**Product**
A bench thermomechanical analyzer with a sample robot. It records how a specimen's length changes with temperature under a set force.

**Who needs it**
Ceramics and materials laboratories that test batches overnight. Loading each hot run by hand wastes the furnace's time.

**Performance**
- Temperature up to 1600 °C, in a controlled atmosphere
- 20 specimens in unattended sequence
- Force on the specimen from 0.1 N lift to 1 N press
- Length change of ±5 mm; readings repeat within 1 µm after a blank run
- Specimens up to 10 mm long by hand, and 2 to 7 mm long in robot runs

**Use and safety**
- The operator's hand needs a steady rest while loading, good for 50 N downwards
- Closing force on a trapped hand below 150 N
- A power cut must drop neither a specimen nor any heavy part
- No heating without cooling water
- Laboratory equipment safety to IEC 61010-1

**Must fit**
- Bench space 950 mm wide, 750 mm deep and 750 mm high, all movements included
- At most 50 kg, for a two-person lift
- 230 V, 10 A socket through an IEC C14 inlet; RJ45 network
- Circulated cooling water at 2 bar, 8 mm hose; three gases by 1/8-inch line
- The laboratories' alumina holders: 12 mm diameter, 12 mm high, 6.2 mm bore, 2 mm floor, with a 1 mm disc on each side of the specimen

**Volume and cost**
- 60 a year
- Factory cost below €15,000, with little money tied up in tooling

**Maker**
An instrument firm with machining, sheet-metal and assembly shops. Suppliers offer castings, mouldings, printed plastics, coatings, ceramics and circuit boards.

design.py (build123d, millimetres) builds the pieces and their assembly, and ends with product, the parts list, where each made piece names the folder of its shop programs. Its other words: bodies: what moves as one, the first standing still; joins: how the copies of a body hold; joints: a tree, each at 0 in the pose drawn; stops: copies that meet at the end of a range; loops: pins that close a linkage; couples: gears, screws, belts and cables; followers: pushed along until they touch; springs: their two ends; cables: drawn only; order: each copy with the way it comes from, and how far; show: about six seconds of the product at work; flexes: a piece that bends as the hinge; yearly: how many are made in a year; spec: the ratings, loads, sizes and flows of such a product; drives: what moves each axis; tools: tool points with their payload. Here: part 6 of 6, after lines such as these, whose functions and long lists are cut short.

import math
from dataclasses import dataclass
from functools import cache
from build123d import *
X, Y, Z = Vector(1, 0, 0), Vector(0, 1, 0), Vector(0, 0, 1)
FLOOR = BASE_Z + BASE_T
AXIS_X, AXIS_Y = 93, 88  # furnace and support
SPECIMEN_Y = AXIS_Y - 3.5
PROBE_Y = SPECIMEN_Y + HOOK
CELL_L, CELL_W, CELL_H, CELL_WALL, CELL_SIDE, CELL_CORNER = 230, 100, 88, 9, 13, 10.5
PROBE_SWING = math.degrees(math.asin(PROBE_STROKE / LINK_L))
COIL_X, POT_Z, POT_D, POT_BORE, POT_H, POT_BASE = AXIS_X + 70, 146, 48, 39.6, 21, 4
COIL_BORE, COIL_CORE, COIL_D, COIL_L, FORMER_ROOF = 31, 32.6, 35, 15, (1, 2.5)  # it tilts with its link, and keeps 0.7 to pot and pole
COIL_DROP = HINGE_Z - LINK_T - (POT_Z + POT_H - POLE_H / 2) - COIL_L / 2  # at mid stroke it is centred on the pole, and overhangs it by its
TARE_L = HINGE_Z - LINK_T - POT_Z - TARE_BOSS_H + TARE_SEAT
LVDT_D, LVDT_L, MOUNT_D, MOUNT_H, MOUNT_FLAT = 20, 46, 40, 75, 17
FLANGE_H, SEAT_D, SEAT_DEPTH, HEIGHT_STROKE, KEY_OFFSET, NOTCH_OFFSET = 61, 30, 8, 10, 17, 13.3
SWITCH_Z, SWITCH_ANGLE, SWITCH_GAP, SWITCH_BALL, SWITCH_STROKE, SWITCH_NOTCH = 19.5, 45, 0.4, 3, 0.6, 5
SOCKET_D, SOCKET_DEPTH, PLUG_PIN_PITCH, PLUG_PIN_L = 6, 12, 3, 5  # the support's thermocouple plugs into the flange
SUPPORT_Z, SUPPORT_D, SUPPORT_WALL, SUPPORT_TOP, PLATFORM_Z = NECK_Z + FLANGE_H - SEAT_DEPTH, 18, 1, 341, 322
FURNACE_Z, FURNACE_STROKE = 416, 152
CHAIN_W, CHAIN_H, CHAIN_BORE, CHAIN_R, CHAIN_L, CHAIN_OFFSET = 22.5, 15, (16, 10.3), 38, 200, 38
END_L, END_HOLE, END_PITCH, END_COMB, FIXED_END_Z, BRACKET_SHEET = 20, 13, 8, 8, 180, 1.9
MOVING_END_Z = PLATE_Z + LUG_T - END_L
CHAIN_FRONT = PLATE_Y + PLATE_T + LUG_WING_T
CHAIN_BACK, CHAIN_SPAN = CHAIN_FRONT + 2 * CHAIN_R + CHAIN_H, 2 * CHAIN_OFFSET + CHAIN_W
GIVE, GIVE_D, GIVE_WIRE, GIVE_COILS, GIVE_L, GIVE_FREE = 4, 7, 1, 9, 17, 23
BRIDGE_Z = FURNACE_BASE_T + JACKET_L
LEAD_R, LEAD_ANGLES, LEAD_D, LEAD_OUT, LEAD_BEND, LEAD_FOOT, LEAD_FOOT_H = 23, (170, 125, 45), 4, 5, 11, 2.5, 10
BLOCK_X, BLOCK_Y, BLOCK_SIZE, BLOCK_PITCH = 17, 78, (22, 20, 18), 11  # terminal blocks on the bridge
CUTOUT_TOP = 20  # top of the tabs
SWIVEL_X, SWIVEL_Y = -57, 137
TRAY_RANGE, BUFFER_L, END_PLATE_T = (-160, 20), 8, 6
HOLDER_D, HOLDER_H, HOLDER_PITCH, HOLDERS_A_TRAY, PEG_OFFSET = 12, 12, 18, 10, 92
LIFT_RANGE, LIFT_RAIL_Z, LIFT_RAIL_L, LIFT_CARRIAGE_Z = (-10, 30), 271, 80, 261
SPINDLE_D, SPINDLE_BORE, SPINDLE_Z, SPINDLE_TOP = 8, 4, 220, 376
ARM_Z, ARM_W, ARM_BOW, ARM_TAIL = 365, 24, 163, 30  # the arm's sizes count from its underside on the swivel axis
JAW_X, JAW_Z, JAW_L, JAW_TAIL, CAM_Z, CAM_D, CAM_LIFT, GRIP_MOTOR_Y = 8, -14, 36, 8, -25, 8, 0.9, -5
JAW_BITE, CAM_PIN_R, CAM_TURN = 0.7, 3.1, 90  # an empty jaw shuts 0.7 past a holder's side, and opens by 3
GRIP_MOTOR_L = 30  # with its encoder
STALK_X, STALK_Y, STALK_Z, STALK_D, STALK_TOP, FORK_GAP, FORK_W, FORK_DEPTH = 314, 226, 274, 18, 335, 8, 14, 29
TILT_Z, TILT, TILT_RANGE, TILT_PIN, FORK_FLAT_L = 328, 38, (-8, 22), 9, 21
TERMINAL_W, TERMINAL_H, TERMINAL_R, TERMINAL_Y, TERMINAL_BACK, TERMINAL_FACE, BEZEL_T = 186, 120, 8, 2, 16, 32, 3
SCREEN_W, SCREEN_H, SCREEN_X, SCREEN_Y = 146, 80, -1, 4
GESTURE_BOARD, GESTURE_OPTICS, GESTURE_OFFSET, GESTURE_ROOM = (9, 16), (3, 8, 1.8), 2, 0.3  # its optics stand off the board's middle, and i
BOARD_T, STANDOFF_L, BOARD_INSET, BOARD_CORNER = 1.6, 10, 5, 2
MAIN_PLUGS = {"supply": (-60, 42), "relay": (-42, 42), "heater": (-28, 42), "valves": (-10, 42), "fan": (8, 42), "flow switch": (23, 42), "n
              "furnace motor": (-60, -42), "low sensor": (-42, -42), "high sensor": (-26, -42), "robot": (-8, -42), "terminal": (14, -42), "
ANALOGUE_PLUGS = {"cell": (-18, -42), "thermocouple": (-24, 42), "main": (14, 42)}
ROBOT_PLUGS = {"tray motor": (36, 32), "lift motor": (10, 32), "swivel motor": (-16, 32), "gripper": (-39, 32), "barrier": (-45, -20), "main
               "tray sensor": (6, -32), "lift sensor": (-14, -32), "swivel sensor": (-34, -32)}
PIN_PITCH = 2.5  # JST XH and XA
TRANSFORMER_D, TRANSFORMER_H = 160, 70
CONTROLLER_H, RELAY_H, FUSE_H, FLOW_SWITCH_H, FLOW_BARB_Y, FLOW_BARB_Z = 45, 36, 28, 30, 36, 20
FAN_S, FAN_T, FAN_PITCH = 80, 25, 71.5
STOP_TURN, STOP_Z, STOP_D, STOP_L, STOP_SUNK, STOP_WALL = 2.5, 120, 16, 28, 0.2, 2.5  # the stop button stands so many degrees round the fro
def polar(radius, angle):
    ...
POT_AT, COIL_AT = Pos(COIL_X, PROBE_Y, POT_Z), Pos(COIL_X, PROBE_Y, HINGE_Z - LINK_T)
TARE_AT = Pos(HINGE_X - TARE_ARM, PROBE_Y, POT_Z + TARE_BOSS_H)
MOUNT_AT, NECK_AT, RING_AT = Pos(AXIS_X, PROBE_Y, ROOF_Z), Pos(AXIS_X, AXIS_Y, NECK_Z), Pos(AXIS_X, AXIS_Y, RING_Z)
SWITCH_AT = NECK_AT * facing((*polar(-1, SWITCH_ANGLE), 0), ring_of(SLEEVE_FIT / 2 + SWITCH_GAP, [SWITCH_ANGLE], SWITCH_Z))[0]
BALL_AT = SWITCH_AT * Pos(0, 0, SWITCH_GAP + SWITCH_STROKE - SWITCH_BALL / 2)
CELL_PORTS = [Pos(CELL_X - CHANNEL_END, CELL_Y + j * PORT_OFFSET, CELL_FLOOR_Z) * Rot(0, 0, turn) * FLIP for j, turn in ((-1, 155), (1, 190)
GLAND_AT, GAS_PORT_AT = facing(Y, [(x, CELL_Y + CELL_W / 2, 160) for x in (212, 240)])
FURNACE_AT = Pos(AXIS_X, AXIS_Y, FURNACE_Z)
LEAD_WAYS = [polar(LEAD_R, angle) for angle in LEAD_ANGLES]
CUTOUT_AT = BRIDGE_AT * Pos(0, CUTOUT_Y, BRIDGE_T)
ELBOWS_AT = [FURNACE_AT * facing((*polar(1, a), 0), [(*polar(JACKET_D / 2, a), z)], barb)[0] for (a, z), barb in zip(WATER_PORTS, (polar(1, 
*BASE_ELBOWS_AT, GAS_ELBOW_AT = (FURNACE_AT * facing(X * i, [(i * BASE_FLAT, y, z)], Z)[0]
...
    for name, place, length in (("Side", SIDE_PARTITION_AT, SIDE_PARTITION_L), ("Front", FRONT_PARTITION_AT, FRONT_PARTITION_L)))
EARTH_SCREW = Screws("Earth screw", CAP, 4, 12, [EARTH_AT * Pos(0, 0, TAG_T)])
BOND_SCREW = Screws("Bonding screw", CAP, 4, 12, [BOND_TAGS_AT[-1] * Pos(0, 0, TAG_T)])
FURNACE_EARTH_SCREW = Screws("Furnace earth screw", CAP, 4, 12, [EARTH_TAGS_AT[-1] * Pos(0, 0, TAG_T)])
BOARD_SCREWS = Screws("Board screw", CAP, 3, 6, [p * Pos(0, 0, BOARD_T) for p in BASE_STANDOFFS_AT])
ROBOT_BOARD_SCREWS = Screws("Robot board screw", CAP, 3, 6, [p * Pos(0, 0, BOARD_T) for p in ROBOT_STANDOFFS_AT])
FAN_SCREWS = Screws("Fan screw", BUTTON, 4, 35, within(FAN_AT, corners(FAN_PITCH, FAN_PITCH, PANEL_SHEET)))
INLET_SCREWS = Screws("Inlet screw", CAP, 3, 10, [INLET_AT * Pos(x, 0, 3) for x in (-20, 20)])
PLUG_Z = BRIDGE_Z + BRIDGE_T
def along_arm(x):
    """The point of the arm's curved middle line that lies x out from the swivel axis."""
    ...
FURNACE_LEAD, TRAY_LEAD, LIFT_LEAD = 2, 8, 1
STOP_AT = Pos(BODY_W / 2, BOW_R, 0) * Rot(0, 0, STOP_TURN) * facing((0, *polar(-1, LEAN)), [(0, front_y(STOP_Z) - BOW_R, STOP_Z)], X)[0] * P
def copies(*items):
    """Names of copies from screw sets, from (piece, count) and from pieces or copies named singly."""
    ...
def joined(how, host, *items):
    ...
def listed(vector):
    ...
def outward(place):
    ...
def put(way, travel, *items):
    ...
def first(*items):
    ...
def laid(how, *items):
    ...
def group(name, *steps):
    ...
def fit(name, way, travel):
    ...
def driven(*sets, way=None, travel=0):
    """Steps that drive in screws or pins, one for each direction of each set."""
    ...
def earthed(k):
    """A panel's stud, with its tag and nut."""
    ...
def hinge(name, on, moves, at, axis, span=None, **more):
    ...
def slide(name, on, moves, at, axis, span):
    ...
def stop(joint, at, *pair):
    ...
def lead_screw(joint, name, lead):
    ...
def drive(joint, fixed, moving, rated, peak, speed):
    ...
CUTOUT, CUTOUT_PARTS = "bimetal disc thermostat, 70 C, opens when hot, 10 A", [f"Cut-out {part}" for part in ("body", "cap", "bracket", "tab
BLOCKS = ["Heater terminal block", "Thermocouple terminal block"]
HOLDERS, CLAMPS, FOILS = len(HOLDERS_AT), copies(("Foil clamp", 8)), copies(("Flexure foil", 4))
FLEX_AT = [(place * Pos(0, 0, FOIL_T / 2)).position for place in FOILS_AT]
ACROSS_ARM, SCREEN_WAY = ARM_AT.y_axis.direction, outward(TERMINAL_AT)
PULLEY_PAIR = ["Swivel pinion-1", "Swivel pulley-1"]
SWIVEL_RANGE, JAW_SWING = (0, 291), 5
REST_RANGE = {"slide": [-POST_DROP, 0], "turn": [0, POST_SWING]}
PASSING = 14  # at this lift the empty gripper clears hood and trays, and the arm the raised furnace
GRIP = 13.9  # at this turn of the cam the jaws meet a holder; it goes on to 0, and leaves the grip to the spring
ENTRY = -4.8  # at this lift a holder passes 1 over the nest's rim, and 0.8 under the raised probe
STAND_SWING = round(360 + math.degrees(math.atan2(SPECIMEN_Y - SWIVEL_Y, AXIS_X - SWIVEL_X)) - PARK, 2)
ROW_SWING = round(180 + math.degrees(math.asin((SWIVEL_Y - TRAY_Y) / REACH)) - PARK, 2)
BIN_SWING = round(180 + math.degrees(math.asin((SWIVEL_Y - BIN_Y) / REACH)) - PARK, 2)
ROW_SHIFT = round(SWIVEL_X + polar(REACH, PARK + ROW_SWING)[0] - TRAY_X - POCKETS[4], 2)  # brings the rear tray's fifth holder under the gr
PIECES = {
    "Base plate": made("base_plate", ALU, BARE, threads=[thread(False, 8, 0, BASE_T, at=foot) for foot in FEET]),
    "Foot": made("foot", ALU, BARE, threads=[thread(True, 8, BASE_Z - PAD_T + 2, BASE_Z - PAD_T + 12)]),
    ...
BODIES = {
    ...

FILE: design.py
    "support": copies("Support flange", "Key screw", "Sample support", "Thermocouple socket", NOTCH_PIN),
    "switch ball": ["Switch ball-1"],
    "furnace": copies(("Furnace carriage", 2), "Carriage plate", "Nut lug", "Bridge", "Furnace base", "Furnace O-ring", "Water jacket", "Jacket sleeve",
                      ("Water elbow", 2), "Heater tube", "Insulation", "Top plug", "Furnace cover", "Furnace cap", "Cap insert", "Shroud", "Optical sensor-1", "Nut sensor", ("Sensor nut", 2),
                      "Baffles", ("Tube O-ring", 2), "Outlet O-ring", "Outlet knob", PLUG_SCREWS, *CUTOUT_PARTS, ("Give spring", 2), ("Give spacer", 2), "Earth tag-4",
                      "Upper insulation", ("Lead sleeve", 3), ("Base elbow", 2), "Gas elbow", *BLOCKS, BLOCK_SCREWS, BRIDGE_DOWELS, ("Chain end", 2), MOVING_END_SCREWS,
                      CUTOUT_SCREWS, FURNACE_EARTH_SCREW, FURNACE_CARRIAGE_SCREWS, LUG_SCREWS, BRIDGE_SCREWS, JACKET_TOP_SCREWS, JACKET_BASE_SCREWS, FURNACE_COVER_SCREWS,
                      SHROUD_SCREWS, RIGHT_CAP_SCREW, LEFT_CAP_SCREW),
    "furnace nut": copies("Furnace lead nut", ("Give washer", 2), ("Give nut", 2), FURNACE_NUT_SCREWS),
    "furnace screw": ["Furnace lead screw-1"],
    "trays": copies("Tray carriage", "Tray lead nut", "Slider", "Table", ("Tray", 2), *[(name, HOLDERS) for name in ("Holder", "Lower disc", "Specimen", "Upper disc")],
                    TRAY_CARRIAGE_SCREWS, TRAY_NUT_SCREWS, TABLE_SCREWS, TABLE_DOWELS),
    "trays screw": ["Tray lead screw-1", "Bearing inner ring-1"],
    "lift": copies("Lift carriage", "Lift lead nut", "Lift bracket", "Bearing hub", "Bearing outer ring-2", "Bearing outer ring-3", "Swivel motor", "Belt",
                   "Optical sensor-3", "Optical sensor-4", "Sensor nut-4", "Sensor nut-5", LIFT_CARRIAGE_SCREWS, LIFT_NUT_SCREWS, HUB_SCREWS, SWIVEL_MOTOR_SCREWS),
    "lift screw": ["Lift lead screw-1"],
    "arm": copies("Spindle", "Bearing inner ring-2", "Bearing inner ring-3", "Spindle spacer", "Spindle wave washer", "Spindle collar", "Swivel pulley", "Arm", "Gripper body",
                  "Gripper cover", "Gripper motor", "Jaw spring", PULLEY_SCREW, COLLAR_SCREW, ARM_SCREW, GRIPPER_SCREWS,
                  GRIP_MOTOR_SCREWS, GRIP_COVER_SCREWS, JAW_PINS),
    "swivel rotor": copies("Swivel motor shaft", "Swivel pinion", PINION_SCREW),
    "cam": copies("Gripper motor shaft", "Gripper cam", CAM_PIN),
    "outer jaw": ["Outer jaw-1"],
    "inner jaw": ["Inner jaw-1"],
    "hand rest": copies("Hand rest", "Rest rod", ROD_STOP),
    "terminal": copies("Terminal shell", "Terminal bezel", "Display", "Sensor window", "Gesture sensor", "Light strip", TERMINAL_SCREWS),
    "impeller": ["Fan impeller-1"],
}

JOINS = [
    *[[pad, foot, "glue"] for pad, foot in zip(copies(("Foot pad", 4)), copies(("Foot", 4)))],
    *[[insert, f"{'Left' if k < 3 else 'Right'} cover-1", "press"] for k, insert in enumerate(copies(("Threaded insert", 5)))],  # they are melted in
    *[[nut, sheet, "press"] for nut, sheet in zip(copies(("Clinch nut", 6)), ("Side panel-1", "Side panel-1", "Side panel-2", "Side panel-2", "Rear panel-1", "Rear panel-1"))],
    *[[stud, sheet, "press"] for stud, sheet in zip(copies(("Earth stud", 3)), ("Side panel-1", "Side panel-2", "Rear panel-1"))],
    *joined("glue", "Left cover", "Deck plate"), *joined("glue", "Right cover", "Vent", "Glass plate", "Warning plate", "Name plate"),
    *joined("glue", "Top cover", ("Cover bracket", 2)), *joined("press", "Base plate", SPINE_DOWEL, SPINE_DIAMOND, FOOT_PLATE_DOWEL, FOOT_PLATE_DIAMOND),
    *joined("press", "Guide post", POST_PINS, PROBE_STOP), *joined("press", "Link-1", UPPER_LINK_PINS), *joined("press", "Link-2", LOWER_LINK_PINS), *joined("press", "Moving leg", LEG_PINS),
    *joined("press", "Cell housing", POST_DOWELS, ROOF_DOWELS, CELL_FLOOR_DOWELS), *joined("press", "Cell roof", "Chimney"), *joined("glue", "Force magnet", "Magnet pot", "Pole piece"),
    *joined("glue", "Coil former", "Force coil"), *joined("glue", "Probe shaft", "Coupling magnet", "LVDT core"), *joined("magnet", "Coupling magnet", "Probe ferrule"),
    *joined("glue", "Probe ferrule", "Probe"), *joined("press", "Support flange", NOTCH_PIN), *joined("glue", "Support flange", "Thermocouple socket"),
    *joined("rests", "Support flange", "Sample support"), *joined("rests", "Link", "Adjustment weight"),
    *joined("rests", "Chimney", "Deck cap"),  # its O-ring also grips the bore
    *joined("press", "Spine", FURNACE_STOP), *joined("press", "Carriage plate", BRIDGE_DOWELS),
    *joined("weld", "Water jacket", "Jacket sleeve"), *joined("weld", "Jacket sleeve", ("Water elbow", 2)), *joined("glue", "Furnace cap", "Cap insert"),
    *joined("press", "Furnace base", "Furnace O-ring"),  # it is stretched 4% over the groove's inner wall
    *joined("rests", "Furnace base", "Heater tube", "Insulation"), *joined("rests", "Insulation", "Upper insulation"), *joined("rests", "Heater tube", "Baffles"),
    *joined("glue", "Heater tube", ("Lead sleeve", 3)),  # they come set in the winding's alumina cement
    *joined("rests", "Cap insert", "Outlet knob"),  # the stem's O-ring also grips it
    *joined("press", "Foot plate", UPRIGHT_DOWEL, UPRIGHT_DIAMOND), *joined("press", "Upright", LIFT_STOPS, "Bearing outer ring-1"),
    *joined("press", "Bearing hub", "Bearing outer ring-2", "Bearing outer ring-3"),
    *joined("press", "Slider", TABLE_DOWELS), *joined("press", "Gripper body", JAW_PINS), *joined("press", "Gripper cam", CAM_PIN),
    *joined("glue", "Gripper motor shaft", "Gripper cam"),  # the shaft's flat drives it, and the adhesive takes up the play
    *joined("glue", "Robot lid", "Lamp lens", "Preparation cup"), *joined("glue", "Lamp lens", "Status lamp"), *joined("glue", "Robot deck", "Wiper", "Barrier emitter", "Barrier receiver"),
    *joined("rests", "Robot deck", "Bin"), *joined("rests", "Table", ("Tray", 2)),
    *[[f"Holder-{k + 1}", f"Tray-{k // HOLDERS_A_TRAY + 1}", "rests"] for k in range(HOLDERS)],
    *[[f"{upper}-{k + 1}", f"{lower}-{k + 1}", "rests"] for k in range(HOLDERS) for upper, lower in (("Lower disc", "Holder"), ("Specimen", "Lower disc"), ("Upper disc", "Specimen"))],
    *joined("glue", "Rest rod", "Hand rest"), *joined("press", "Stalk", TILT_STOP), *joined("glue", "Terminal bezel", "Display", "Sensor window", "Gesture sensor", "Light strip"),
]

PROBE_RANGE = (-round(PROBE_SWING, 2), round(PROBE_SWING, 2))
JOINTS = [
    hinge("probe", "frame", "upper link", FLEX_AT[0], Y, PROBE_RANGE, flexes=FOILS[0]),
    hinge("upper flexure", "upper link", "probe", FLEX_AT[1], Y, PROBE_RANGE, flexes=FOILS[1]),
    hinge("lower flexure", "frame", "lower link", FLEX_AT[2], Y, PROBE_RANGE, flexes=FOILS[2]),
    hinge("height ring", "frame", "ring", RING_AT.position, -Z, (0, 360 * HEIGHT_STROKE), after={"probe": PROBE_RANGE[1]}),
    slide("height", "frame", "support", NECK_AT.position, Z, (0, HEIGHT_STROKE)),
    slide("ring switch", "frame", "switch ball", BALL_AT.position, -outward(SWITCH_AT), (0, SWITCH_STROKE)),
    slide("furnace", "frame", "furnace", FURNACE_RAIL_AT.position, Z, (-FURNACE_STROKE, 0)),
    slide("give", "furnace", "furnace nut", LUG_AT.position, -Z, (0, GIVE)),
    hinge("furnace screw", "frame", "furnace screw", SHELF_AT.position, Z),
    slide("trays", "frame", "trays", TRAY_CARRIAGE_AT.position, X, TRAY_RANGE),
    hinge("trays screw", "frame", "trays screw", TRAY_MOTOR_AT.position, X),
    slide("lift", "frame", "lift", LIFT_CARRIAGE_AT.position, Z, LIFT_RANGE),
    hinge("lift screw", "frame", "lift screw", LIFT_SHELF_AT.position, Z),
    hinge("swivel", "lift", "arm", HUB_AT.position, Z, SWIVEL_RANGE, after={"lift": PASSING}),
    hinge("swivel rotor", "lift", "swivel rotor", SWIVEL_MOTOR_AT.position, Z),
    hinge("gripper", "arm", "cam", GRIP_MOTOR_AT.position, ACROSS_ARM, (0, CAM_TURN)),
    hinge("outer jaw", "arm", "outer jaw", JAWS_AT[0].position, -ACROSS_ARM, (0, JAW_SWING)),
    hinge("inner jaw", "arm", "inner jaw", JAWS_AT[1].position, ACROSS_ARM, (0, JAW_SWING)),
    {**hinge("hand rest", "frame", "hand rest", POST_AT.position, Z, holds_by=["Rod collet-1", "Rest rod-1"]), "type": "turn-slide", "range": REST_RANGE},
    hinge("terminal", "frame", "terminal", TERMINAL_AT.position, X, TILT_RANGE, holds_by=["Tilt washer-1", "Terminal shell-1"]),  # the lock nut sets it to 0.7 N m
    hinge("fan", "frame", "impeller", FAN_AT.position, Y),
]

def cable(d, finish, *way):
    """A name in the way changes the body. A point without a direction takes it from its neighbours."""
    body, marks = "frame", []
    for item in way:
        if isinstance(item, str):
            body = item
        else:
            marks.append((body, *((Vector(item), None) if len(item) == 3 else (Vector(item[0]), item[1]))))
    chord = lambda k: ((marks[k][1] - marks[k - 1][1]).normalized() + (marks[k + 1][1] - marks[k][1]).normalized()).normalized()
    return {"d": d, "finish": finish, "through": [[on, listed(point), listed(chord(k) if heading is None else heading)] for k, (on, point, heading) in enumerate(marks)]}


def twin(d, apart, board, plug, *way):
    """Both leads of a part, side by side from two pins of a plug."""
    moved = lambda point, sign: tuple(Vector(point) + Vector(apart) * sign / 2)
    return [cable(d, finish, *from_plug(board, (plug[0] + sign * PIN_PITCH / 2, plug[1]), 14),
                  *[item if isinstance(item, str) else moved(item, sign) if len(item) == 3 else (moved(item[0], sign), item[1]) for item in way])
            for sign, finish in ((-1, "red rubber"), (1, "black rubber"))]


def point_on(origin, *point):
    return tuple((origin * Pos(*point)).position)


def from_plug(board, plug, rise=22):
    return [(point_on(board, *plug, BOARD_T + z), outward(board)) for z in (0, rise)]


def to_plug(board, plug, rise=22):
    return [(point, -heading) for point, heading in from_plug(board, plug, rise)[::-1]]


def main_plug(name):
    return from_plug(MAIN_BOARD_AT, MAIN_PLUGS[name])


def robot_plug(name):
    return from_plug(ROBOT_BOARD_AT, ROBOT_PLUGS[name], 14)


def on_the_furnace(*way):
    return ["furnace", *[(point_on(FURNACE_AT, *point), heading) for point, heading in way]]


def down_the_shroud(x, y, z):
    """Over the column, and down behind the carriage plate."""
    return on_the_furnace(((x, 60, z), Y), ((x, y - 24, z), Y), ((x, y, z - 24), -Z))


def chain_run(x, out=0):
    """From the moving end link round the bend to the fixed one; x counts from the column's middle, and out from the chain's."""
    x, radius, middle = AXIS_X + x, CHAIN_R + out, (CHAIN_FRONT + CHAIN_BACK) / 2
    (y, z), centre = polar(radius, -35), (MOVING_END_Z + FIXED_END_Z + math.pi * CHAIN_R - CHAIN_L) / 2
    return ["furnace", *[((x, middle - radius, MOVING_END_Z - drop), -Z) for drop in (0, CHAIN_R)],
            "frame", ((x, middle + y, centre + z), Vector(0, -z, y) / radius), ((x, middle + radius, FIXED_END_Z), Z)]


def in_the_chain(line):
    """Its lane, from comb to comb."""
    run, comb = chain_run(*LANES[line]), Z * (END_L + END_COMB)
    return [run[0], (tuple(Vector(run[1][0]) + comb), -Z), *run[2:], (tuple(Vector(run[-1][0]) + comb), Z)]


def out_to_the_right(line, bend):
    """Through the right chain, and forward over its side."""
    *way, (end, _) = in_the_chain(line)
    return [*way, (end, Z), (tuple(Vector(end) + Vector(0.5, -0.87, 1) * bend), Vector(0.5, -0.87))]


def block_terminal(way, side):
    """The front (-1) or rear (1) terminal for a lead of the tube."""
    x = (-BLOCK_X - BLOCK_PITCH / 2, BLOCK_PITCH / 2 - BLOCK_X, BLOCK_X)[way]
    return (x, BLOCK_Y + side * BLOCK_SIZE[1] / 2, PLUG_Z + BLOCK_SIZE[2] / 2), Y


def pigtail(way, d, finish):
    """Up out of its sleeve's mouth, and over to the block in a bow that takes up the sleeve's rise."""
    (x, y), z = LEAD_WAYS[way], PLUG_Z + LEAD_OUT
    return cable(d, finish, *on_the_furnace(((x, y, z), Z), ((x, y + LEAD_BEND, z + LEAD_BEND), Y), block_terminal(way, -1)))


def from_the_block(way, x, y):
    start = block_terminal(way, 1)
    heading, z = Vector(math.copysign(0.6, x), 0.8), start[0][2]
    return on_the_furnace(start, ((x - 15 * heading.X, y - 15 * heading.Y, z), heading), ((x, y, z - 15), -Z))


def barb(elbow, reach=16):
    return point_on(elbow, reach, 0, 6), elbow.x_axis.direction


def to_barb(elbow, reach=16):
    return barb(elbow, reach)[0], -elbow.x_axis.direction


def up_from(elbow, x, y, z):
    """Up the jacket's side, and over to a lane in the shroud."""
    (u, v, _), heading = barb(elbow)
    return ["furnace", barb(elbow), ((u, v, FURNACE_Z + z - 26), heading), ((u, v + 26, FURNACE_Z + z), Y)] + down_the_shroud(x, y, z)[1 + (v > AXIS_Y + 10):]


def in_the_cell(d, *way):
    x, y, z = GLAND_AT.position
    return cable(d, "copper", ((x, y - 8, z), -Y), ((x, y - CELL_SIDE, z), -Y), ((x - 5, y - CELL_SIDE - 5, z), -X), *way)


def bond(k, *way):
    """An earth lead from the base plate to a panel."""
    start, end = BOND_TAGS_AT[k], EARTH_TAGS_AT[k]
    return cable(3, EARTH, (point_on(start, 17, 0, 2.2), start.x_axis.direction), *way, (point_on(end, 17, 0, 2.2), Z))


def barrier_leads(k, pin, *way):
    x, y = ROBOT_PLUGS["barrier"]
    end = point_on(BARRIER_AT[k], -4.6, 0, -0.75)
    return twin(0.8, (1.6, 0, 0), ROBOT_BOARD_AT, (x + pin * PIN_PITCH, y), *way, ((*end[:2], 262), Z), (end, Z))


# 230 V, 5 A: inlet with switch and two T6.3 A fuses -> power supply, and -> safety relay -> solid-state relay -> transformer. The switch cuts all drives.
# The solid-state relay sets the phase angle from the main board's 0 to 10 V. It starts the toroid softly, and holds the primary to 4.2 A while the heater is cold (0.6 ohm).
# Earth: inlet -> its own screw in the base plate; from a second screw to the three panels and the furnace.
# 40 V, 23 A: transformer -> 25 A fuse -> terminal block on the bridge -> heater, by two leads of 4 mm2.
# The flow switch, the cut-out on the furnace and the stop button's first contact all lie in the safety relay's coil lead: without water the heater can't be switched on.
# The stop button's second contact tells the main board, which halts the robot and sends a furnace on its way down back up.
# 24 V, 4.5 A: power supply -> main board, and on from there to robot board (2 A), terminal (0.2 A) and analogue board (0.4 A).
# 3.3 V on each board, and 12 V on robot and analogue board: step-down converters of 1 A.
# Main board: furnace stepper, 2 A a phase; top sensor, nut sensor and ring switch; flow switch and stop button; safety relay, solid-state relay, three valves and fan; network.
# Terminal: the display's controller feeds the gesture sensor with 3.3 V and reads it, by one four-core lead.
# The robot runs only while the ring switch is shut, with the support right down; a broken lead stops it too.
# Analogue board: force coil bridge (0.6 A at most), LVDT and specimen thermocouple, all through the cell's gland; furnace thermocouple.
# Robot board: tray, lift and swivel steppers with their encoders, 1 A, 0.7 A and 0.8 A; lift and swivel know their place after a power cut, without a move.
# Also three sensors that check the encoders; lamp; light barrier; gripper motor (0.125 A at most) and its encoder, by two three-core leads through spindle and arm.
# No axis has a brake: the furnace's and the lift's screws lock themselves.
LEAD, MAINS, EARTH, HOSE, GAS, HOT, COUPLE = "black rubber", "grey rubber", "yellow rubber", "blue rubber", "white plastic", "white rubber", "orange rubber"
INLET_BACK = INLET_AT.position.Y - 40
LANES = {"water out": (-42.3, 0), "heater 1": (-36.6, 2.5), "heater 2": (-36.6, -2.5), "earth": (-32.2, 0),
         "water in": (42.3, 0), "gas": (35.8, 2.3), "thermocouple": (36.8, -2.8), "cut-out": (33.5, -2.8), "top sensor": (31.5, 3.5), "nut sensor": (31.5, 0.7)}
CABLES = [
    *[cable(CHAIN_H, "black plastic", *chain_run(i * CHAIN_OFFSET)) for i in (-1, 1)],
    cable(5, MAINS, ((227, INLET_BACK, 105), -Y), (238, 505, 92), ((252, 495, FLOOR + 14), -Z)),

    cable(5, MAINS, ((213, INLET_BACK, 122), -Y), (265, 465, 140), (345, 412, 120), (point_on(RELAY_AT, 12, 0, RELAY_H), -Z)),
    cable(4, MAINS, (point_on(RELAY_AT, -14, 8, RELAY_H), Z), ((310, 412, 110), -X), (point_on(SSR_AT, 10, 12, CONTROLLER_H), -Z)),
    cable(5, MAINS, (point_on(SSR_AT, -10, 12, CONTROLLER_H), Z), ((238, 419, 116), -X), (point_on(TRANSFORMER_AT, TRANSFORMER_D / 2 - 4, 0, TRANSFORMER_H - 4), Vector(-0.8, 0, -0.6))),
    cable(3, EARTH, ((213, INLET_BACK, 93), -Y), (228, 505, 70), ((241, 515, 54), Y), (point_on(EARTH_AT, 17, 0, 2.2), -X)),
    bond(0, ((240, 247, 50), X), ((385, 247, 52), X)),
    bond(1, ((150, 264, 50), -X), ((50, 264, 50), -X), ((11, 325, 60), Y), ((11, 500, 60), Y), (24, 548, 70)),
    bond(2, (213, 352, 50), ((233, 420, 50), Y), (215, 490, 50), ((182, 545, 53), Y)),
    cable(3, EARTH, "furnace", (point_on(EARTH_TAGS_AT[3], 17, 0, 2.2), -Z), *in_the_chain("earth"), ((67, 277, 217.5), Vector(0.6, -0.8)), ((74, 268, 206), -Z), (84, 280, 90), ((110, 285, 57), X),
          ((146, 287, 57), X), ((166, 295, 52), X), (point_on(BOND_TAGS_AT[3], 17, 0, 2.2), -BOND_TAGS_AT[3].x_axis.direction)),
    cable(4, LEAD, ((252, 462, FLOOR + 14), Z), (256, 428, 132), (246, 375, 118), *to_plug(MAIN_BOARD_AT, MAIN_PLUGS["supply"])),
    cable(3, LEAD, *main_plug("relay"), (298, 368, 116), (point_on(RELAY_AT, -14, -8, RELAY_H), -Z)),
    cable(3, LEAD, *main_plug("heater"), (270, 370, 108), (point_on(SSR_AT, 0, -12, CONTROLLER_H), -Z)),
    cable(3, LEAD, *main_plug("valves"), (275, 400, 155), (185, 495, 150), (point_on(VALVES_AT, 22, 0, 50), -Z)),
    *twin(1.3, (2, 0, 0), MAIN_BOARD_AT, MAIN_PLUGS["fan"], (335, 430, 150), (366, 510, 130), (point_on(FAN_AT, -36, -22, -FAN_T), Y)),
    cable(5, "blue rubber", *main_plug("network"), (320, 420, 175), ((222, 520, 175), Y), (point_on(NETWORK_AT, 0, 0, -24), Y)),
    cable(5, LEAD, *main_plug("analogue"), ((354, 205, 112), -Y), *to_plug(ANALOGUE_BOARD_AT, ANALOGUE_PLUGS["main"])),
    cable(4, LEAD, *main_plug("furnace motor"), (205, 232, 100), (158, 206, 60), (point_on(SHELF_AT, 21.15, 0, -40), -X)),
    cable(2, LEAD, "furnace", (point_on(NUT_SENSOR_AT, 0, 0, -SENSOR_L), Z), ((112, 208, 301), X), *out_to_the_right("nut sensor", 15), (170, 249, 208), (230, 262, 130),
          *to_plug(MAIN_BOARD_AT, MAIN_PLUGS["low sensor"])),
    cable(3, LEAD, "furnace", (point_on(CUTOUT_AT, 6, 0, CUTOUT_TOP), Z), (point_on(CUTOUT_AT, 18, 3, 32), X), *on_the_furnace(((35.5, 72, PLUG_Z + 32), Y)),
          *down_the_shroud(35.5, 135, PLUG_Z + 32)[2:], *out_to_the_right("cut-out", 13), (170, 262, 212), (235, 340, 160), (320, 380, 135), (point_on(RELAY_AT, -2, -10, RELAY_H), -Z)),
    cable(2, LEAD, "furnace", (point_on(FURNACE_SENSOR_AT, 0, 0, -SENSOR_L), Y), *out_to_the_right("top sensor", 18), (170, 242, 204), (243, 250, 135),
          *to_plug(MAIN_BOARD_AT, MAIN_PLUGS["high sensor"])),
    *twin(1.3, (1, -1, 0), MAIN_BOARD_AT, (MAIN_PLUGS["ring switch"][0] - PIN_PITCH / 2, MAIN_PLUGS["ring switch"][1]), (325, 255, 150), (230, 175, 205), ((160, 146, 217), -X),
          (point_on(SWITCH_AT, 0, 0, -SENSOR_L), outward(SWITCH_AT))),
    cable(3, LEAD, (point_on(FLOW_SWITCH_AT, 0, 0, FLOW_SWITCH_H), Z), (28, 385, 205), (42, 335, 241), ((80, 303, 241), X), ((190, 303, 241), X), (300, 335, 170), *to_plug(MAIN_BOARD_AT, MAIN_PLUGS["flow switch"])),
    cable(3, LEAD, *main_plug("stop button"), ((376, 205, 122), -Y), (372, 100, 126), (point_on(STOP_AT, 0, 0, -STOP_L), outward(STOP_AT))),
    pigtail(0, 3.4, HOT), pigtail(1, 3.4, HOT), pigtail(2, 3, COUPLE),
    cable(3.4, HOT, *from_the_block(0, -40, 125), *in_the_chain("heater 1"), ((65, 294, 220), Vector(0.75, 0.65)), *[(point_on(GROMMET_AT, -2.5, 0, z), Y) for z in (-2, 4)],
          (84, 332, 200), (point_on(FUSE_AT, 17.5, 0, FUSE_H + 15), -Z), (point_on(FUSE_AT, 17.5, 0, FUSE_H), -Z)),
    cable(3.4, HOT, (point_on(FUSE_AT, -17.5, 0, FUSE_H), Z), (point_on(TRANSFORMER_AT, *polar(TRANSFORMER_D / 2, 235), 50), Vector(polar(1, 55)))),
    cable(3.4, HOT, *from_the_block(1, -35, 131), *in_the_chain("heater 2"), ((68, 287, 222), Vector(0.85, 0.5)), *[(point_on(GROMMET_AT, 2.5, 0, z), Y) for z in (-2, 4)],
          (98, 342, 198), (point_on(TRANSFORMER_AT, *polar(TRANSFORMER_D / 2 - 16, 250), TRANSFORMER_H), -Z)),
    cable(3, COUPLE, *from_the_block(2, 35.5, 127), *out_to_the_right("thermocouple", 10), (170, 256, 198), (245, 238, 140), (300, 205, 126), *to_plug(ANALOGUE_BOARD_AT, ANALOGUE_PLUGS["thermocouple"])),
    cable(3.5, LEAD, *main_plug("terminal"), ((STALK_X, STALK_Y, 200), Z), ((STALK_X, STALK_Y, 302), Z), ((STALK_X, STALK_Y + 10, 311), Y),
          "terminal", (point_on(TERMINAL_AT, 0, 30, TERMINAL_BACK - 8), SCREEN_WAY), (point_on(TERMINAL_AT, 0, 30, TERMINAL_FACE - BEZEL_T - 5), SCREEN_WAY)),
    cable(1.8, LEAD, "terminal", (point_on(GESTURE_AT, GESTURE_OFFSET, 0, -BOARD_T), -SCREEN_WAY), (point_on(GESTURE_AT, GESTURE_OFFSET, -7, -7.8), -TERMINAL_AT.y_axis.direction),
          (point_on(TERMINAL_AT, SCREEN_X + 50, 0, TERMINAL_FACE - BEZEL_T - 7.5), -X)),
    cable(6, LEAD, *from_plug(ANALOGUE_BOARD_AT, ANALOGUE_PLUGS["cell"]), (322, 110, 150), ((250, 198, 175), -X), ((212, 168, 160), -Y), (point_on(GLAND_AT, 0, 0, -8), -Y)),
    in_the_cell(1, (150, 125, 135), (104, 116, 116), ((94, PROBE_Y + 12, 115.2), -Y), (point_on(MOUNT_AT, 0, 7, -MOUNT_H), Z)),
    *[in_the_cell(0.3, ((200, 122, 170 + k), -X), "upper link", (point_on(COIL_AT, k, POT_D / 2, -1.5), -Y), (point_on(COIL_AT, k, COIL_D / 2, -COIL_DROP - 0.5), Vector(0, -0.6, -0.8)))
      for k in (-0.5, 0.5)],
    in_the_cell(0.8, (150, 124, 184), (124, 102, 190), ((112, 88, 190), -X), ((99, 87, 190), -X), ((AXIS_X, SPECIMEN_Y, 197), Z), "support", ((AXIS_X, SPECIMEN_Y, SUPPORT_Z - SOCKET_DEPTH), Z)),
    cable(6, LEAD, *main_plug("robot"), (240, 205, 105), (180, 140, 70), (110, 44, 70), ((20, 24, 80), -X), ((-15, 24, 80), -X), ((-56, 18, 96), -X), ((-75, 37, 100), Y), (-60, 58, 86),
          *to_plug(ROBOT_BOARD_AT, ROBOT_PLUGS["main"], 14)),
    cable(4, LEAD, *robot_plug("tray motor"), (-62, 78, 170), ((-68, 86, 196), Z), (-105, 104, 213), (-225, 122, 215), (point_on(TRAY_MOTOR_AT, 21.15, 0, -14), -Y)),
    cable(4, LEAD, *robot_plug("lift motor"), ((-60, 101, 152), Z), (point_on(LIFT_SHELF_AT, -14, 0, -24), X)),
    # The swivel motor's lead leaves it on the left, and hangs in a loop under the deck that takes up the lift's stroke.
    cable(4, LEAD, *robot_plug("swivel motor"), (-64, 142, 162), (-73, 163, 194), ((-104, 170, 218), -X), "lift", ((-150, 156, 248), Z), (point_on(SWIVEL_MOTOR_AT, -17.5, 0, -26), X)),
    cable(2, LEAD, *robot_plug("tray sensor"), (-64, 90, 130), (-72, 94, 188), (-110, 116, 220), (-230, 128, 230), (-263, 108, 278), (point_on(TRAY_SENSOR_AT, 0, 0, -SENSOR_L), X)),
    cable(2, LEAD, *robot_plug("lift sensor"), (-58, 150, 110), ((-60, 172, 200), Z), "lift", (-56, 168, 250), (point_on(LIFT_SENSOR_AT, 0, 0, -SENSOR_L), X)),
    cable(2, LEAD, *robot_plug("swivel sensor"), (-66, 158, 110), ((-65, 175, 200), Z), "lift", (-70, 168, 262), ((-79, 150, 274), -Y), (point_on(SWIVEL_SENSOR_AT, 0, 0, -SENSOR_L), -Z)),
    *twin(1, (1.4, -1, 1), ROBOT_BOARD_AT, ROBOT_PLUGS["lamp"], (-68, 55, 130), (-76, 40, 198), (-200, 28, 240), (-246, 14, 290), (point_on(LAMP_AT, 0, 0, -1), -Y)),
    *twin(1.3, (1.4, 0, 0), ROBOT_BOARD_AT, ROBOT_PLUGS["gripper"], ((-55, 141, 165), Z), "arm", ((SWIVEL_X, SWIVEL_Y, SPINDLE_Z), Z), ((SWIVEL_X, SWIVEL_Y, SPINDLE_TOP - 10), Z),
          ((SWIVEL_X, SWIVEL_Y + 7, ARM_Z + 8), Y), *[point_on(ARM_AT, *along_arm(x), z) for x, z in ((20, 9), (32, 13.5), (46, 15.6), (62, 19.5), (95, 21.5), (120, 22))],
          point_on(GRIPPER_AT, -25, 0, -8), point_on(GRIPPER_AT, -23, -28, -20), (point_on(GRIPPER_AT, -9, -45, CAM_Z), ARM_AT.x_axis.direction), (point_on(GRIP_MOTOR_AT, 0, 0, -GRIP_MOTOR_L), ACROSS_ARM)),
    *barrier_leads(0, -1, (-66, 132, 125), (-72, 125, 175), (-90, 116, 204), (-180, 98, 222)),
    *barrier_leads(1, 1, (-70, 140, 125), (-75, 138, 178), (-92, 134, 202), (-180, 128, 208)),
    # Cooling water, 1 l/min with inhibitor, in hose of 5 x 7, all on the wet side of the partitions: bulkhead -> cell floor -> furnace base -> jacket -> flow switch -> bulkhead.
    cable(7, HOSE, (point_on(WATER_INLETS_AT[0], 0, 0, -24), -Y), (42, 400, 150), (33, 290, 128), (26, 220, 116), ((12, 135, 83), -Y), to_barb(CELL_PORTS[0], 22)),
    cable(7, HOSE, *up_from(BASE_ELBOWS_AT[0], 44, 130, BRIDGE_Z + 43), *in_the_chain("water in"), ((155, 294, 230), Vector(0.9, 0.44)), ((174, 303, 208), -Z), ((174, 303, 100), -Z),
          ((146, 303, 72), -X), ((53, 303, 72), -X), ((28, 278, 72), -Y), ((28, 235, 72), -Y), ((23, 135, 83), -Y), to_barb(CELL_PORTS[1], 22)),
    cable(7, HOSE, "furnace", barb(BASE_ELBOWS_AT[1]), *on_the_furnace(((-40, -42, 44), Vector(0.7, -0.7))), to_barb(ELBOWS_AT[0])),
    cable(7, HOSE, *up_from(ELBOWS_AT[1], -44, 118, BRIDGE_Z + 36), *in_the_chain("water out"), ((35, 301, 230), Vector(-0.68, 0.73)), ((20, 318, 207), -Z), ((20, 330, 100), -Z),
          (point_on(FLOW_SWITCH_AT, 0, -FLOW_BARB_Y, FLOW_BARB_Z), Y)),
    cable(7, HOSE, (point_on(FLOW_SWITCH_AT, 0, FLOW_BARB_Y, FLOW_BARB_Z), Y), (point_on(WATER_INLETS_AT[1], 0, 0, -24), Y)),
    # Gas: three bulkheads -> valve block. Protective gas -> cell -> up the support. Purge and reactive gas -> furnace base -> up the tube, past the specimen -> top plug -> outside.
    *[cable(3.2, GAS, (point_on(place, 0, 0, -20), -Y), ((place.position.X, 540, 80), -Z), (point_on(VALVES_AT, x, 12, 9), -Y)) for place, x in zip(GAS_INLETS_AT, (-22, 0, 22))],
    cable(5, GAS, (point_on(VALVES_AT, 48, 5, 9), X), (218, 490, 95), (228, 380, 135), (238, 220, 158), (point_on(GAS_PORT_AT, 0, 0, 16), -Y)),
    cable(5, GAS, *up_from(GAS_ELBOW_AT, 44, 116, BRIDGE_Z + 32), *out_to_the_right("gas", 20), ((175, 262, 222), Vector(0.9, 0.3, -0.3)), (203, 370, 150), (205, 490, 110),
          (point_on(VALVES_AT, 48, -5, 9), -X)),
]

ORDER = [
    group("coil link", first("Coil former"), put(-Z, 20, "Force coil"), put(Z, 20, "Link-1"), driven(UPPER_LINK_PINS)),
    group("lower link", first("Link-2"), driven(LOWER_LINK_PINS)),
    group("moving leg", first("Moving leg"), driven(LEG_PINS)),
    group("guide", first("Guide post"), driven(POST_PINS), put(Z, 60, "Magnet pot"), driven(POT_SCREWS, travel=50), put(Z, 50, "Force magnet"), put(Z, 50, "Pole piece"), put(Z, 50, "Tare spring"),
          fit("coil link", Z, 40), put(Z, 10, FOILS[0]), put(Z, 10, *CLAMPS[:2]), driven(*CLAMP_SCREWS[:2]), put(Z, 10, FOILS[1]), put(Z, 10, CLAMPS[2]), driven(CLAMP_SCREWS[2]),
          fit("moving leg", -Z, 80), put(Z, 10, CLAMPS[3]), driven(CLAMP_SCREWS[3]), put(-Z, 20, *FOILS[2:]), put(-Z, 20, CLAMPS[4], CLAMPS[7]), driven(*CLAMP_SCREWS[4::3]),
          {"put": ["@lower link"], "path": [[0, 0, 3], [0, -50, 0]]}, put(-Z, 20, *CLAMPS[5:7]), driven(*CLAMP_SCREWS[5:7]), driven(PROBE_STOP, travel=70)),
    group("flange", first("Support flange"), driven(NOTCH_PIN), put(Z, 25, "Thermocouple socket")),
    group("neck", first("Neck"), laid("opened", "Sleeve O-ring")),
    group("roof", first("Cell roof"), put(Z, 20, "Chimney"), put(-Z, 20, "Sensor mount"), driven(MOUNT_SCREWS), put(-Z, 60, "LVDT"), driven(LVDT_SCREW), put(Z, 10, "Neck O-ring"), fit("neck", Z, 30),
          driven(NECK_SCREWS), put(Z, 30, "Height ring"), driven(RING_SCREWS), fit("flange", Z, 70), put(-Z, 90, "Key screw"),
          put(-outward(SWITCH_AT), 25, "Ring switch", "Switch ball"), put(-outward(SWITCH_AT), 25, "Sensor nut-6")),
    group("shaft", first("Probe shaft"), put(-Z, 20, "LVDT core"), put(Z, 20, "Coupling magnet")),
    group("cap", first("Deck cap"), laid("opened", "Cap O-ring")),
    group("cell", first("Cell housing"), driven(POST_DOWELS, travel=100), driven(ROOF_DOWELS, CELL_FLOOR_DOWELS), fit("guide", Z, 100), put(-Z, 20, ("Bonded seal", 2)), driven(POST_SCREWS),
          put(-Z, 10, "Floor O-ring"), put(-Z, 20, "Cell floor"), driven(CELL_FLOOR_SCREWS), put(-Z, 20, ("Water nipple", 2)), put(-Z, 20, ("Cell leg", 4)), put(Y, 20, "Cell gland", "Gas nipple"),
          put(Z, 20, "Roof O-ring"), {"put": ["@roof"], "path": [[0, 0, 5], [-21, 0, 0], [0, 0, 100]]}, driven(ROOF_SCREWS, travel=80),
          fit("shaft", Z, 150), driven(SHAFT_SCREW, travel=60), put(-X, 20, "Access plug"), put(Z, 70, "Adjustment weight"), fit("cap", Z, 50)),
    group("lug", first("Nut lug"), put(-Z, 20, "Furnace lead nut"), driven(FURNACE_NUT_SCREWS), [put(Z, 30, (f"Give {name}", 2)) for name in ("spacer", "spring", "washer", "nut")],
          put(Z, 30, "Nut sensor"), put(Z, 30, "Sensor nut-1"), put(Y, 30, ("Chain end", 2)), driven(MOVING_END_SCREWS)),
    group("chain bracket", first("Chain bracket"), put(-Y, 20, "Chain end-3", "Chain end-4"), driven(FIXED_END_SCREWS), put(Y, 15, ("Chain nut", 4))),
    group("plate", first("Carriage plate"), driven(BRIDGE_DOWELS), put(Y, 40, "Optical sensor-1"), put(-Y, 20, "Sensor nut-2")),
    group("column", first("Spine"), put(Y, 20, "Furnace rail"), driven(FURNACE_RAIL_SCREWS), put(Z, 160, "Furnace carriage-1"), put(Z, 60, "Furnace carriage-2"),
          driven(FURNACE_STOP), fit("plate", Y, 30), driven(FURNACE_CARRIAGE_SCREWS),
          put(Y, 70, "Motor shelf"), driven(SHELF_SCREWS), put(-Z, 260, "Furnace motor", "Furnace lead screw"), driven(FURNACE_MOTOR_SCREWS),
          fit("lug", Z, 330), driven(LUG_SCREWS), put(Y, 10, "Earth tag-4"), driven(FURNACE_EARTH_SCREW), put(-Y, 60, "Column cover"), driven(COLUMN_SCREWS)),
    group("left cover", first("Left cover"), put(-Z, 40, "Threaded insert-1", "Threaded insert-2", "Threaded insert-3"), put(Z, 40, "Deck plate")),
    group("pillar", first("Pillar"), put(Z, 30, "Rod socket"), put(Z, 20, "Rod collet")),
    group("partition", first("Front partition"), put(Y, 15, "Grommet")),
    group("right cover", first("Right cover"), put(-Z, 40, "Threaded insert-4", "Threaded insert-5"), put(X, 30, "Vent"), put(Z, 50, "Warning plate"), put(Z, 50, "Glass plate"),
          put(-Y, 20, "Name plate"), put(outward(STOP_AT), 40, "Stop button"), put(-outward(STOP_AT), 40, "Stop nut"), put(Z, 50, "Stalk"), put(-Z, 240, "Stalk washer"), put(-Z, 240, "Stalk nut")),
    group("furnace base", first("Furnace base"), laid("opened", "Tube O-ring-1"), put(-Z, 10, "Furnace O-ring"), put(X, 20, "Gas elbow"), put(X, 20, "Base elbow-1"), put(-X, 20, "Base elbow-2")),
    group("plug", first("Top plug"), laid("opened", "Tube O-ring-2"), laid("opened", "Outlet O-ring")),
    group("furnace", first("Water jacket"), put(Z, 160, "Jacket sleeve"), [put(outward(place), 20, f"Water elbow-{k + 1}") for k, place in enumerate(ELBOWS_AT)],
          fit("furnace base", -Z, 30), driven(JACKET_BASE_SCREWS), put(Z, 160, "Insulation"), put(Z, 170, "Heater tube", ("Lead sleeve", 3)),
          put(Z, 110, "Upper insulation"), put(Z, 70, "Baffles"), put(Z, 35, "Bridge"), driven(JACKET_TOP_SCREWS), fit("plug", Z, 30), driven(PLUG_SCREWS),
          put(Z, 20, *CUTOUT_PARTS), put(Z, 25, *BLOCKS), driven(CUTOUT_SCREWS, BLOCK_SCREWS), put(-Z, 200, "Furnace cover"), driven(FURNACE_COVER_SCREWS)),
    group("furnace cap", first("Furnace cap"), put(Z, 40, "Cap insert")),
    group("slider", first("Slider"), put(-X, 20, "Tray lead nut"), driven(TRAY_NUT_SCREWS, TABLE_DOWELS)),
    group("swivel motor", first("Swivel motor", "Swivel motor shaft"), put(-Z, 30, "Swivel pinion"), driven(PINION_SCREW)),
    group("hub", first("Bearing hub"), put(-Z, 20, "Bearing inner ring-2", "Bearing outer ring-2"), put(Z, 20, "Bearing inner ring-3", "Bearing outer ring-3")),
    group("lift bracket", first("Lift bracket"), put(-Z, 20, "Lift lead nut"), driven(LIFT_NUT_SCREWS), put(-X, 30, "Optical sensor-3"), put(-X, 20, "Sensor nut-4"),
          put(Z, 30, "Optical sensor-4"), put(Z, 20, "Sensor nut-5")),
    group("lid", first("Robot lid"), put(-Z, 20, "Lamp lens"), put(Y, 70, "Status lamp"), put(Z, 10, "Preparation cup")),
    group("deck", first("Robot deck"), put(-Z, 70, "Wiper", "Barrier emitter", "Barrier receiver"), fit("lid", -Y, 40), driven(LID_SCREWS, travel=40)),
    group("cam", first("Gripper cam"), driven(CAM_PIN)),
    group("arm", first("Gripper body"), driven(JAW_PINS), put(-ACROSS_ARM, 30, "Gripper motor", "Gripper motor shaft"), driven(GRIP_MOTOR_SCREWS), fit("cam", ACROSS_ARM, 12),
          put(ACROSS_ARM, 12, "Outer jaw"), put(ACROSS_ARM, 12, "Inner jaw"), put(ACROSS_ARM, 12, "Jaw spring"), put(ACROSS_ARM, 12, "Gripper cover"), driven(GRIP_COVER_SCREWS), put(Z, 30, "Arm"), driven(GRIPPER_SCREWS)),
    group("lift drive", first("Lift shelf"), put(-Z, 100, "Lift motor", "Lift lead screw"), driven(LIFT_MOTOR_SCREWS)),
    group("tray drive", first("End plate"), put(X, 12, "Buffer-1"), put(-X, 30, "Optical sensor-2"), put(-X, 20, "Sensor nut-3"), put(-X, 240, "Tray motor", "Tray lead screw"), driven(TRAY_MOTOR_SCREWS)),
    group("robot", first("Upright"), put(-X, 20, "Bearing inner ring-1", "Bearing outer ring-1"), put(-X, 20, "Buffer-2", ("Robot standoff", 4)),
          put(-X, 20, "Beam"), driven(BEAM_SCREWS), put(Y, 100, "Tray rail"), driven(TRAY_RAIL_SCREWS), put(-X, 210, "Tray carriage"), fit("slider", Y, 100),
          driven(TRAY_CARRIAGE_SCREWS), fit("tray drive", -X, 240), driven(END_PLATE_SCREWS),
          put(-X, 20, "Lift rail"), driven(LIFT_RAIL_SCREWS), put(Z, 80, "Lift carriage"), driven(LIFT_STOPS), fit("lift bracket", -X, 30), driven(LIFT_CARRIAGE_SCREWS),
          fit("lift drive", -Z, 100), driven(LIFT_SHELF_SCREWS),
          fit("hub", Z, 80), driven(HUB_SCREWS), put(Z, 110, "Spindle"), put(-Z, 30, "Spindle spacer"),
          {"put": ["Swivel pulley-1"], "path": [[0, 0, -19], [-100, 0, 0]]}, driven(PULLEY_SCREW), put(Z, 100, "Spindle wave washer"), put(Z, 100, "Spindle collar"), driven(COLLAR_SCREW),
          fit("swivel motor", Z, 100), driven(SWIVEL_MOTOR_SCREWS), laid("wound", "Belt"), put(-X, 20, "Robot board"), driven(ROBOT_BOARD_SCREWS),
          put(-Y, 40, "Cheek-1"), put(Y, 40, "Cheek-2"), driven(CHEEK_SCREWS), put(-Z, 290, "Robot housing"), driven(HOUSING_SCREWS), fit("deck", Z, 110), driven(DECK_SCREWS, LID_SIDE_SCREW), put(Z, 60, "Table"), driven(TABLE_SCREWS),
          put(Z, 110, "Bin"), fit("arm", Z, 30), driven(ARM_SCREW)),
    group("stand", first("Sample support"), put(Z, 120, "Probe", "Probe ferrule")),
    group("right panel", first("Side panel-1"), put(-Y, 10, "Clinch nut-1", "Clinch nut-2"), earthed(1)),
    group("left panel", first("Side panel-2"), put(-Y, 10, "Clinch nut-3", "Clinch nut-4"), earthed(2)),
    group("rear", first("Rear panel"), put(-Y, 10, "Clinch nut-5", "Clinch nut-6"), earthed(3), put(Y, 50, "Mains inlet", "Network socket", ("Water bulkhead", 2), ("Gas bulkhead", 3)), driven(INLET_SCREWS),
          put(-Y, 50, ("Inlet nut", 2), "Network nut", ("Bulkhead nut", 5)), put(-Y, 30, "Fan", "Fan impeller"), driven(FAN_SCREWS), put(-Y, 20, ("Fan nut", 4))),
    group("top", first("Top cover"), put(-Z, 50, ("Cover bracket", 2))),
    group("bezel", first("Terminal bezel"), put(-SCREEN_WAY, 20, "Display"), put(-SCREEN_WAY, 20, "Gesture sensor"), put(SCREEN_WAY, 10, "Sensor window"), put(-SCREEN_WAY, 20, "Light strip")),

    group("terminal", first("Terminal shell"), fit("bezel", SCREEN_WAY, 20), driven(TERMINAL_SCREWS)),
    group("hand rest", first("Rest rod"), put(Z, 30, "Hand rest")),
    first("Base plate"), *driven(SPINE_DOWEL, SPINE_DIAMOND, FOOT_PLATE_DOWEL, FOOT_PLATE_DIAMOND), put(Z, 20, "Foot plate"), *driven(FOOT_PLATE_SCREWS, UPRIGHT_DOWEL, UPRIGHT_DIAMOND),
    fit("cell", Z, 30), *driven(LEG_SCREWS), fit("column", Z, 240), *driven(SPINE_SCREWS), fit("pillar", Z, 30), *driven(PILLAR_SCREW),
    put(Z, 30, "Transformer", "Power supply", "Solid-state relay", "Safety relay", "Valve block", "Heater fuse", "Flow switch", "Earth tag-5", ("Standoff", 8)), put(Z, 30, "Main board", "Analogue board"),
    *[put(Z, 10, tag) for tag in copies(("Bonding tag", 4))],
    *driven(TRANSFORMER_SCREW, SUPPLY_SCREWS, SSR_SCREWS, RELAY_SCREWS, VALVE_SCREWS, FUSE_SCREWS, FLOW_SWITCH_SCREWS, EARTH_SCREW, BOND_SCREW, BOARD_SCREWS),
    fit("furnace", Z, 200), *driven(BRIDGE_SCREWS), put(Z, 400, "Shroud"), *driven(SHROUD_SCREWS), fit("furnace cap", Z, 90), *driven(RIGHT_CAP_SCREW, LEFT_CAP_SCREW), put(Z, 30, "Outlet knob"),
    {"put": ["@left cover"], "path": [[0, 0, 45], [0, -260, 0]]}, fit("right cover", Z, 260), *driven(LEFT_COVER_SCREWS, RIGHT_COVER_SCREWS, SIDE_SCREW),
    {"put": ["@stand"], "path": [[0, 0, 40], [0, -140, 0]]}, put(Z, 20, "Friction O-ring"), put(Z, 20, "Rod knob"), fit("hand rest", Z, 55), *driven(ROD_STOP),
    put(Z, 90, "Side partition"), fit("partition", Z, 200), *driven(SIDE_PARTITION_SCREWS, FRONT_PARTITION_SCREWS), fit("chain bracket", Z, 200), *driven(CHAIN_BRACKET_SCREWS),
    fit("right panel", X, 30), fit("left panel", -X, 30), *driven(RIGHT_PANEL_SCREWS, LEFT_PANEL_SCREWS), fit("rear", Y, 50), *driven(REAR_BASE_SCREWS, REAR_SIDE_SCREWS),
    {"put": ["@top"], "path": [[0, 9, 0], [0, 0, 90]]}, *driven(TOP_SCREWS), {"put": ["@robot"], "path": [[0, 0, 35], [-200, 0, 0]]}, *driven(UPRIGHT_SCREWS, TOE_SCREWS),
    put(-X, 30, "Service hatch"), *driven(HATCH_SCREWS),
    fit("terminal", SCREEN_WAY, 40), put(Y, 30, "Tilt washer"), put(Y, 30, "Tilt disc spring"), *driven(TILT_SCREW, TILT_STOP), put(-X, 20, "Tilt nut"),
    put(Z, 30, ("Tray", 2)), *[put(Z, 30, (name, HOLDERS)) for name in ("Holder", "Lower disc", "Specimen", "Upper disc")],
    put(-Z, 20, ("Foot", 4)), put(-Z, 10, ("Foot pad", 4)),
]

product = {
    "name": "Thermomechanical analyzer with sample robot",
    "yearly": 60,
    "pieces": PIECES,
    "bodies": BODIES,
    "joins": JOINS,
    "joints": JOINTS,
    "loops": [{"between": ["probe", "lower link"], "at": listed(FLEX_AT[3]), "axis": listed(Y), "flexes": FOILS[3]}],
    "stops": [stop("height", 0, "Support flange", "Cell roof"), stop("height", HEIGHT_STROKE, "Key screw", "Cell roof"),
              stop("furnace", 0, "Furnace carriage-2", FURNACE_STOP), stop("furnace", -FURNACE_STROKE, "Furnace base", "Support flange"),
              stop("give", 0, "Furnace lead nut", "Nut lug"), stop("give", GIVE, "Give washer-1", "Give spacer-1"),
              stop("trays", TRAY_RANGE[0], "Slider", "Buffer-1"), stop("trays", TRAY_RANGE[1], "Slider", "Buffer-2"),
              *[stop("lift", end, "Lift carriage", pin) for end, pin in zip(LIFT_RANGE, LIFT_STOPS.names)],
              *[stop(f"hand rest.{way}", end, ROD_STOP, "Pillar") for way, ends in REST_RANGE.items() for end in ends],
              *[stop("terminal", end, "Terminal shell", TILT_STOP) for end in TILT_RANGE]],
    "couples": [{"follows": "height", "drive": "height ring", "ratio": 1 / 360, "between": copies("Support flange", "Height ring")},
                lead_screw("furnace", "Furnace", FURNACE_LEAD), lead_screw("trays", "Tray", TRAY_LEAD), lead_screw("lift", "Lift", LIFT_LEAD),
                {"follows": "swivel rotor", "drive": "swivel", "between": PULLEY_PAIR, "belt": "Belt-1"}],
    "followers": [{"joint": joint, "between": copies(*pair), "toward": -1}
                  for joint, pair in (("outer jaw", ("Outer jaw", "Gripper cam")), ("inner jaw", ("Inner jaw", "Gripper cam")), ("ring switch", ("Switch ball", "Support flange")))],
    "springs": [{"copy": "Jaw spring-1", "from": ["inner jaw", listed((JAWS_AT[1] * Pos(-1.5, 0, JAW_TAIL)).position)],
                 "to": ["outer jaw", listed((JAWS_AT[0] * Pos(-1.5, 0, JAW_TAIL)).position)]},
                {"copy": "Tare spring-1", "from": ["frame", listed(TARE_AT.position)], "to": ["upper link", listed(TARE_AT.position + Z * TARE_L)]},
                *[{"copy": f"Give spring-{k + 1}", "from": ["furnace", listed(place.position)], "to": ["furnace nut", listed(place.position + Z * GIVE_L)]} for k, place in enumerate(GIVE_AT)]],
    "drives": [drive("probe", "Force magnet", "Force coil", 0.2, 0.24, 18), drive("furnace", "Furnace motor", "Furnace lead screw", 150, 260, 15),
               drive("trays", "Tray motor", "Tray lead screw", 25, 40, 50), drive("lift", "Lift motor", "Lift lead screw", 40, 60, 15),
               drive("swivel", "Swivel motor", "Swivel motor shaft", 0.5, 0.85, 90), drive("gripper", "Gripper motor", "Gripper motor shaft", 0.03, 0.12, 300),
               drive("fan", "Fan", "Fan impeller", 0.004, 0.006, 18000)],
    "tools": [{"on": "Gripper body-1", "at": listed((GRIPPER_AT * Pos(0, 0, JAW_Z - JAW_L)).position), "payload_kg": 0.02}],
    "cables": CABLES,
    "order": ORDER,
    "show": [{"move": move, "seconds": seconds} for seconds, move in (
        (0.3, {"lift": 25, "gripper": CAM_TURN}), (0.7, {"swivel": ROW_SWING, "trays": ROW_SHIFT}), (0.25, {"lift": 9}), (0.15, {"gripper": GRIP}), (0.25, {"lift": 25}),
        (0.2, {"swivel": BIN_SWING, "gripper": 0}), (0.25, {"lift": 5}), (0.25, {"lift": 25}), (0.5, {"swivel": 206, "trays": 0, "probe": PROBE_RANGE[1]}), (0.15, {"lift": 12}),
        (0.35, {"swivel": STAND_SWING - 18}), (0.2, {"lift": ENTRY}), (0.25, {"swivel": STAND_SWING}), (0.1, {"lift": -7}), (0.15, {"gripper": CAM_TURN}), (0.2, {"swivel": STAND_SWING - 18}),
        (0.2, {"lift": PASSING}), (0.9, {"swivel": 0, "probe": 0}), (1.1, {"furnace": -FURNACE_STROKE, "lift": 0, "gripper": 0}))],
    "spec": {"grams": 40000,
             "size": [712, 640, 648], "volts": 230, "watts": 1100, "hot": {"Heater tube-1": 1600},
             "flows": [{"of": "water", "bar": 2, "bore": bore, "in": listed(point_on(ports[0], *mouth)), "out": listed(point_on(ports[1], *mouth))}
                       for ports, mouth, bore in ((CELL_PORTS, (20, 0, 6), 2.5), (BASE_ELBOWS_AT, (14, 0, 6), 2.5), (ELBOWS_AT, (14, 0, 6), 2.5))]},
}
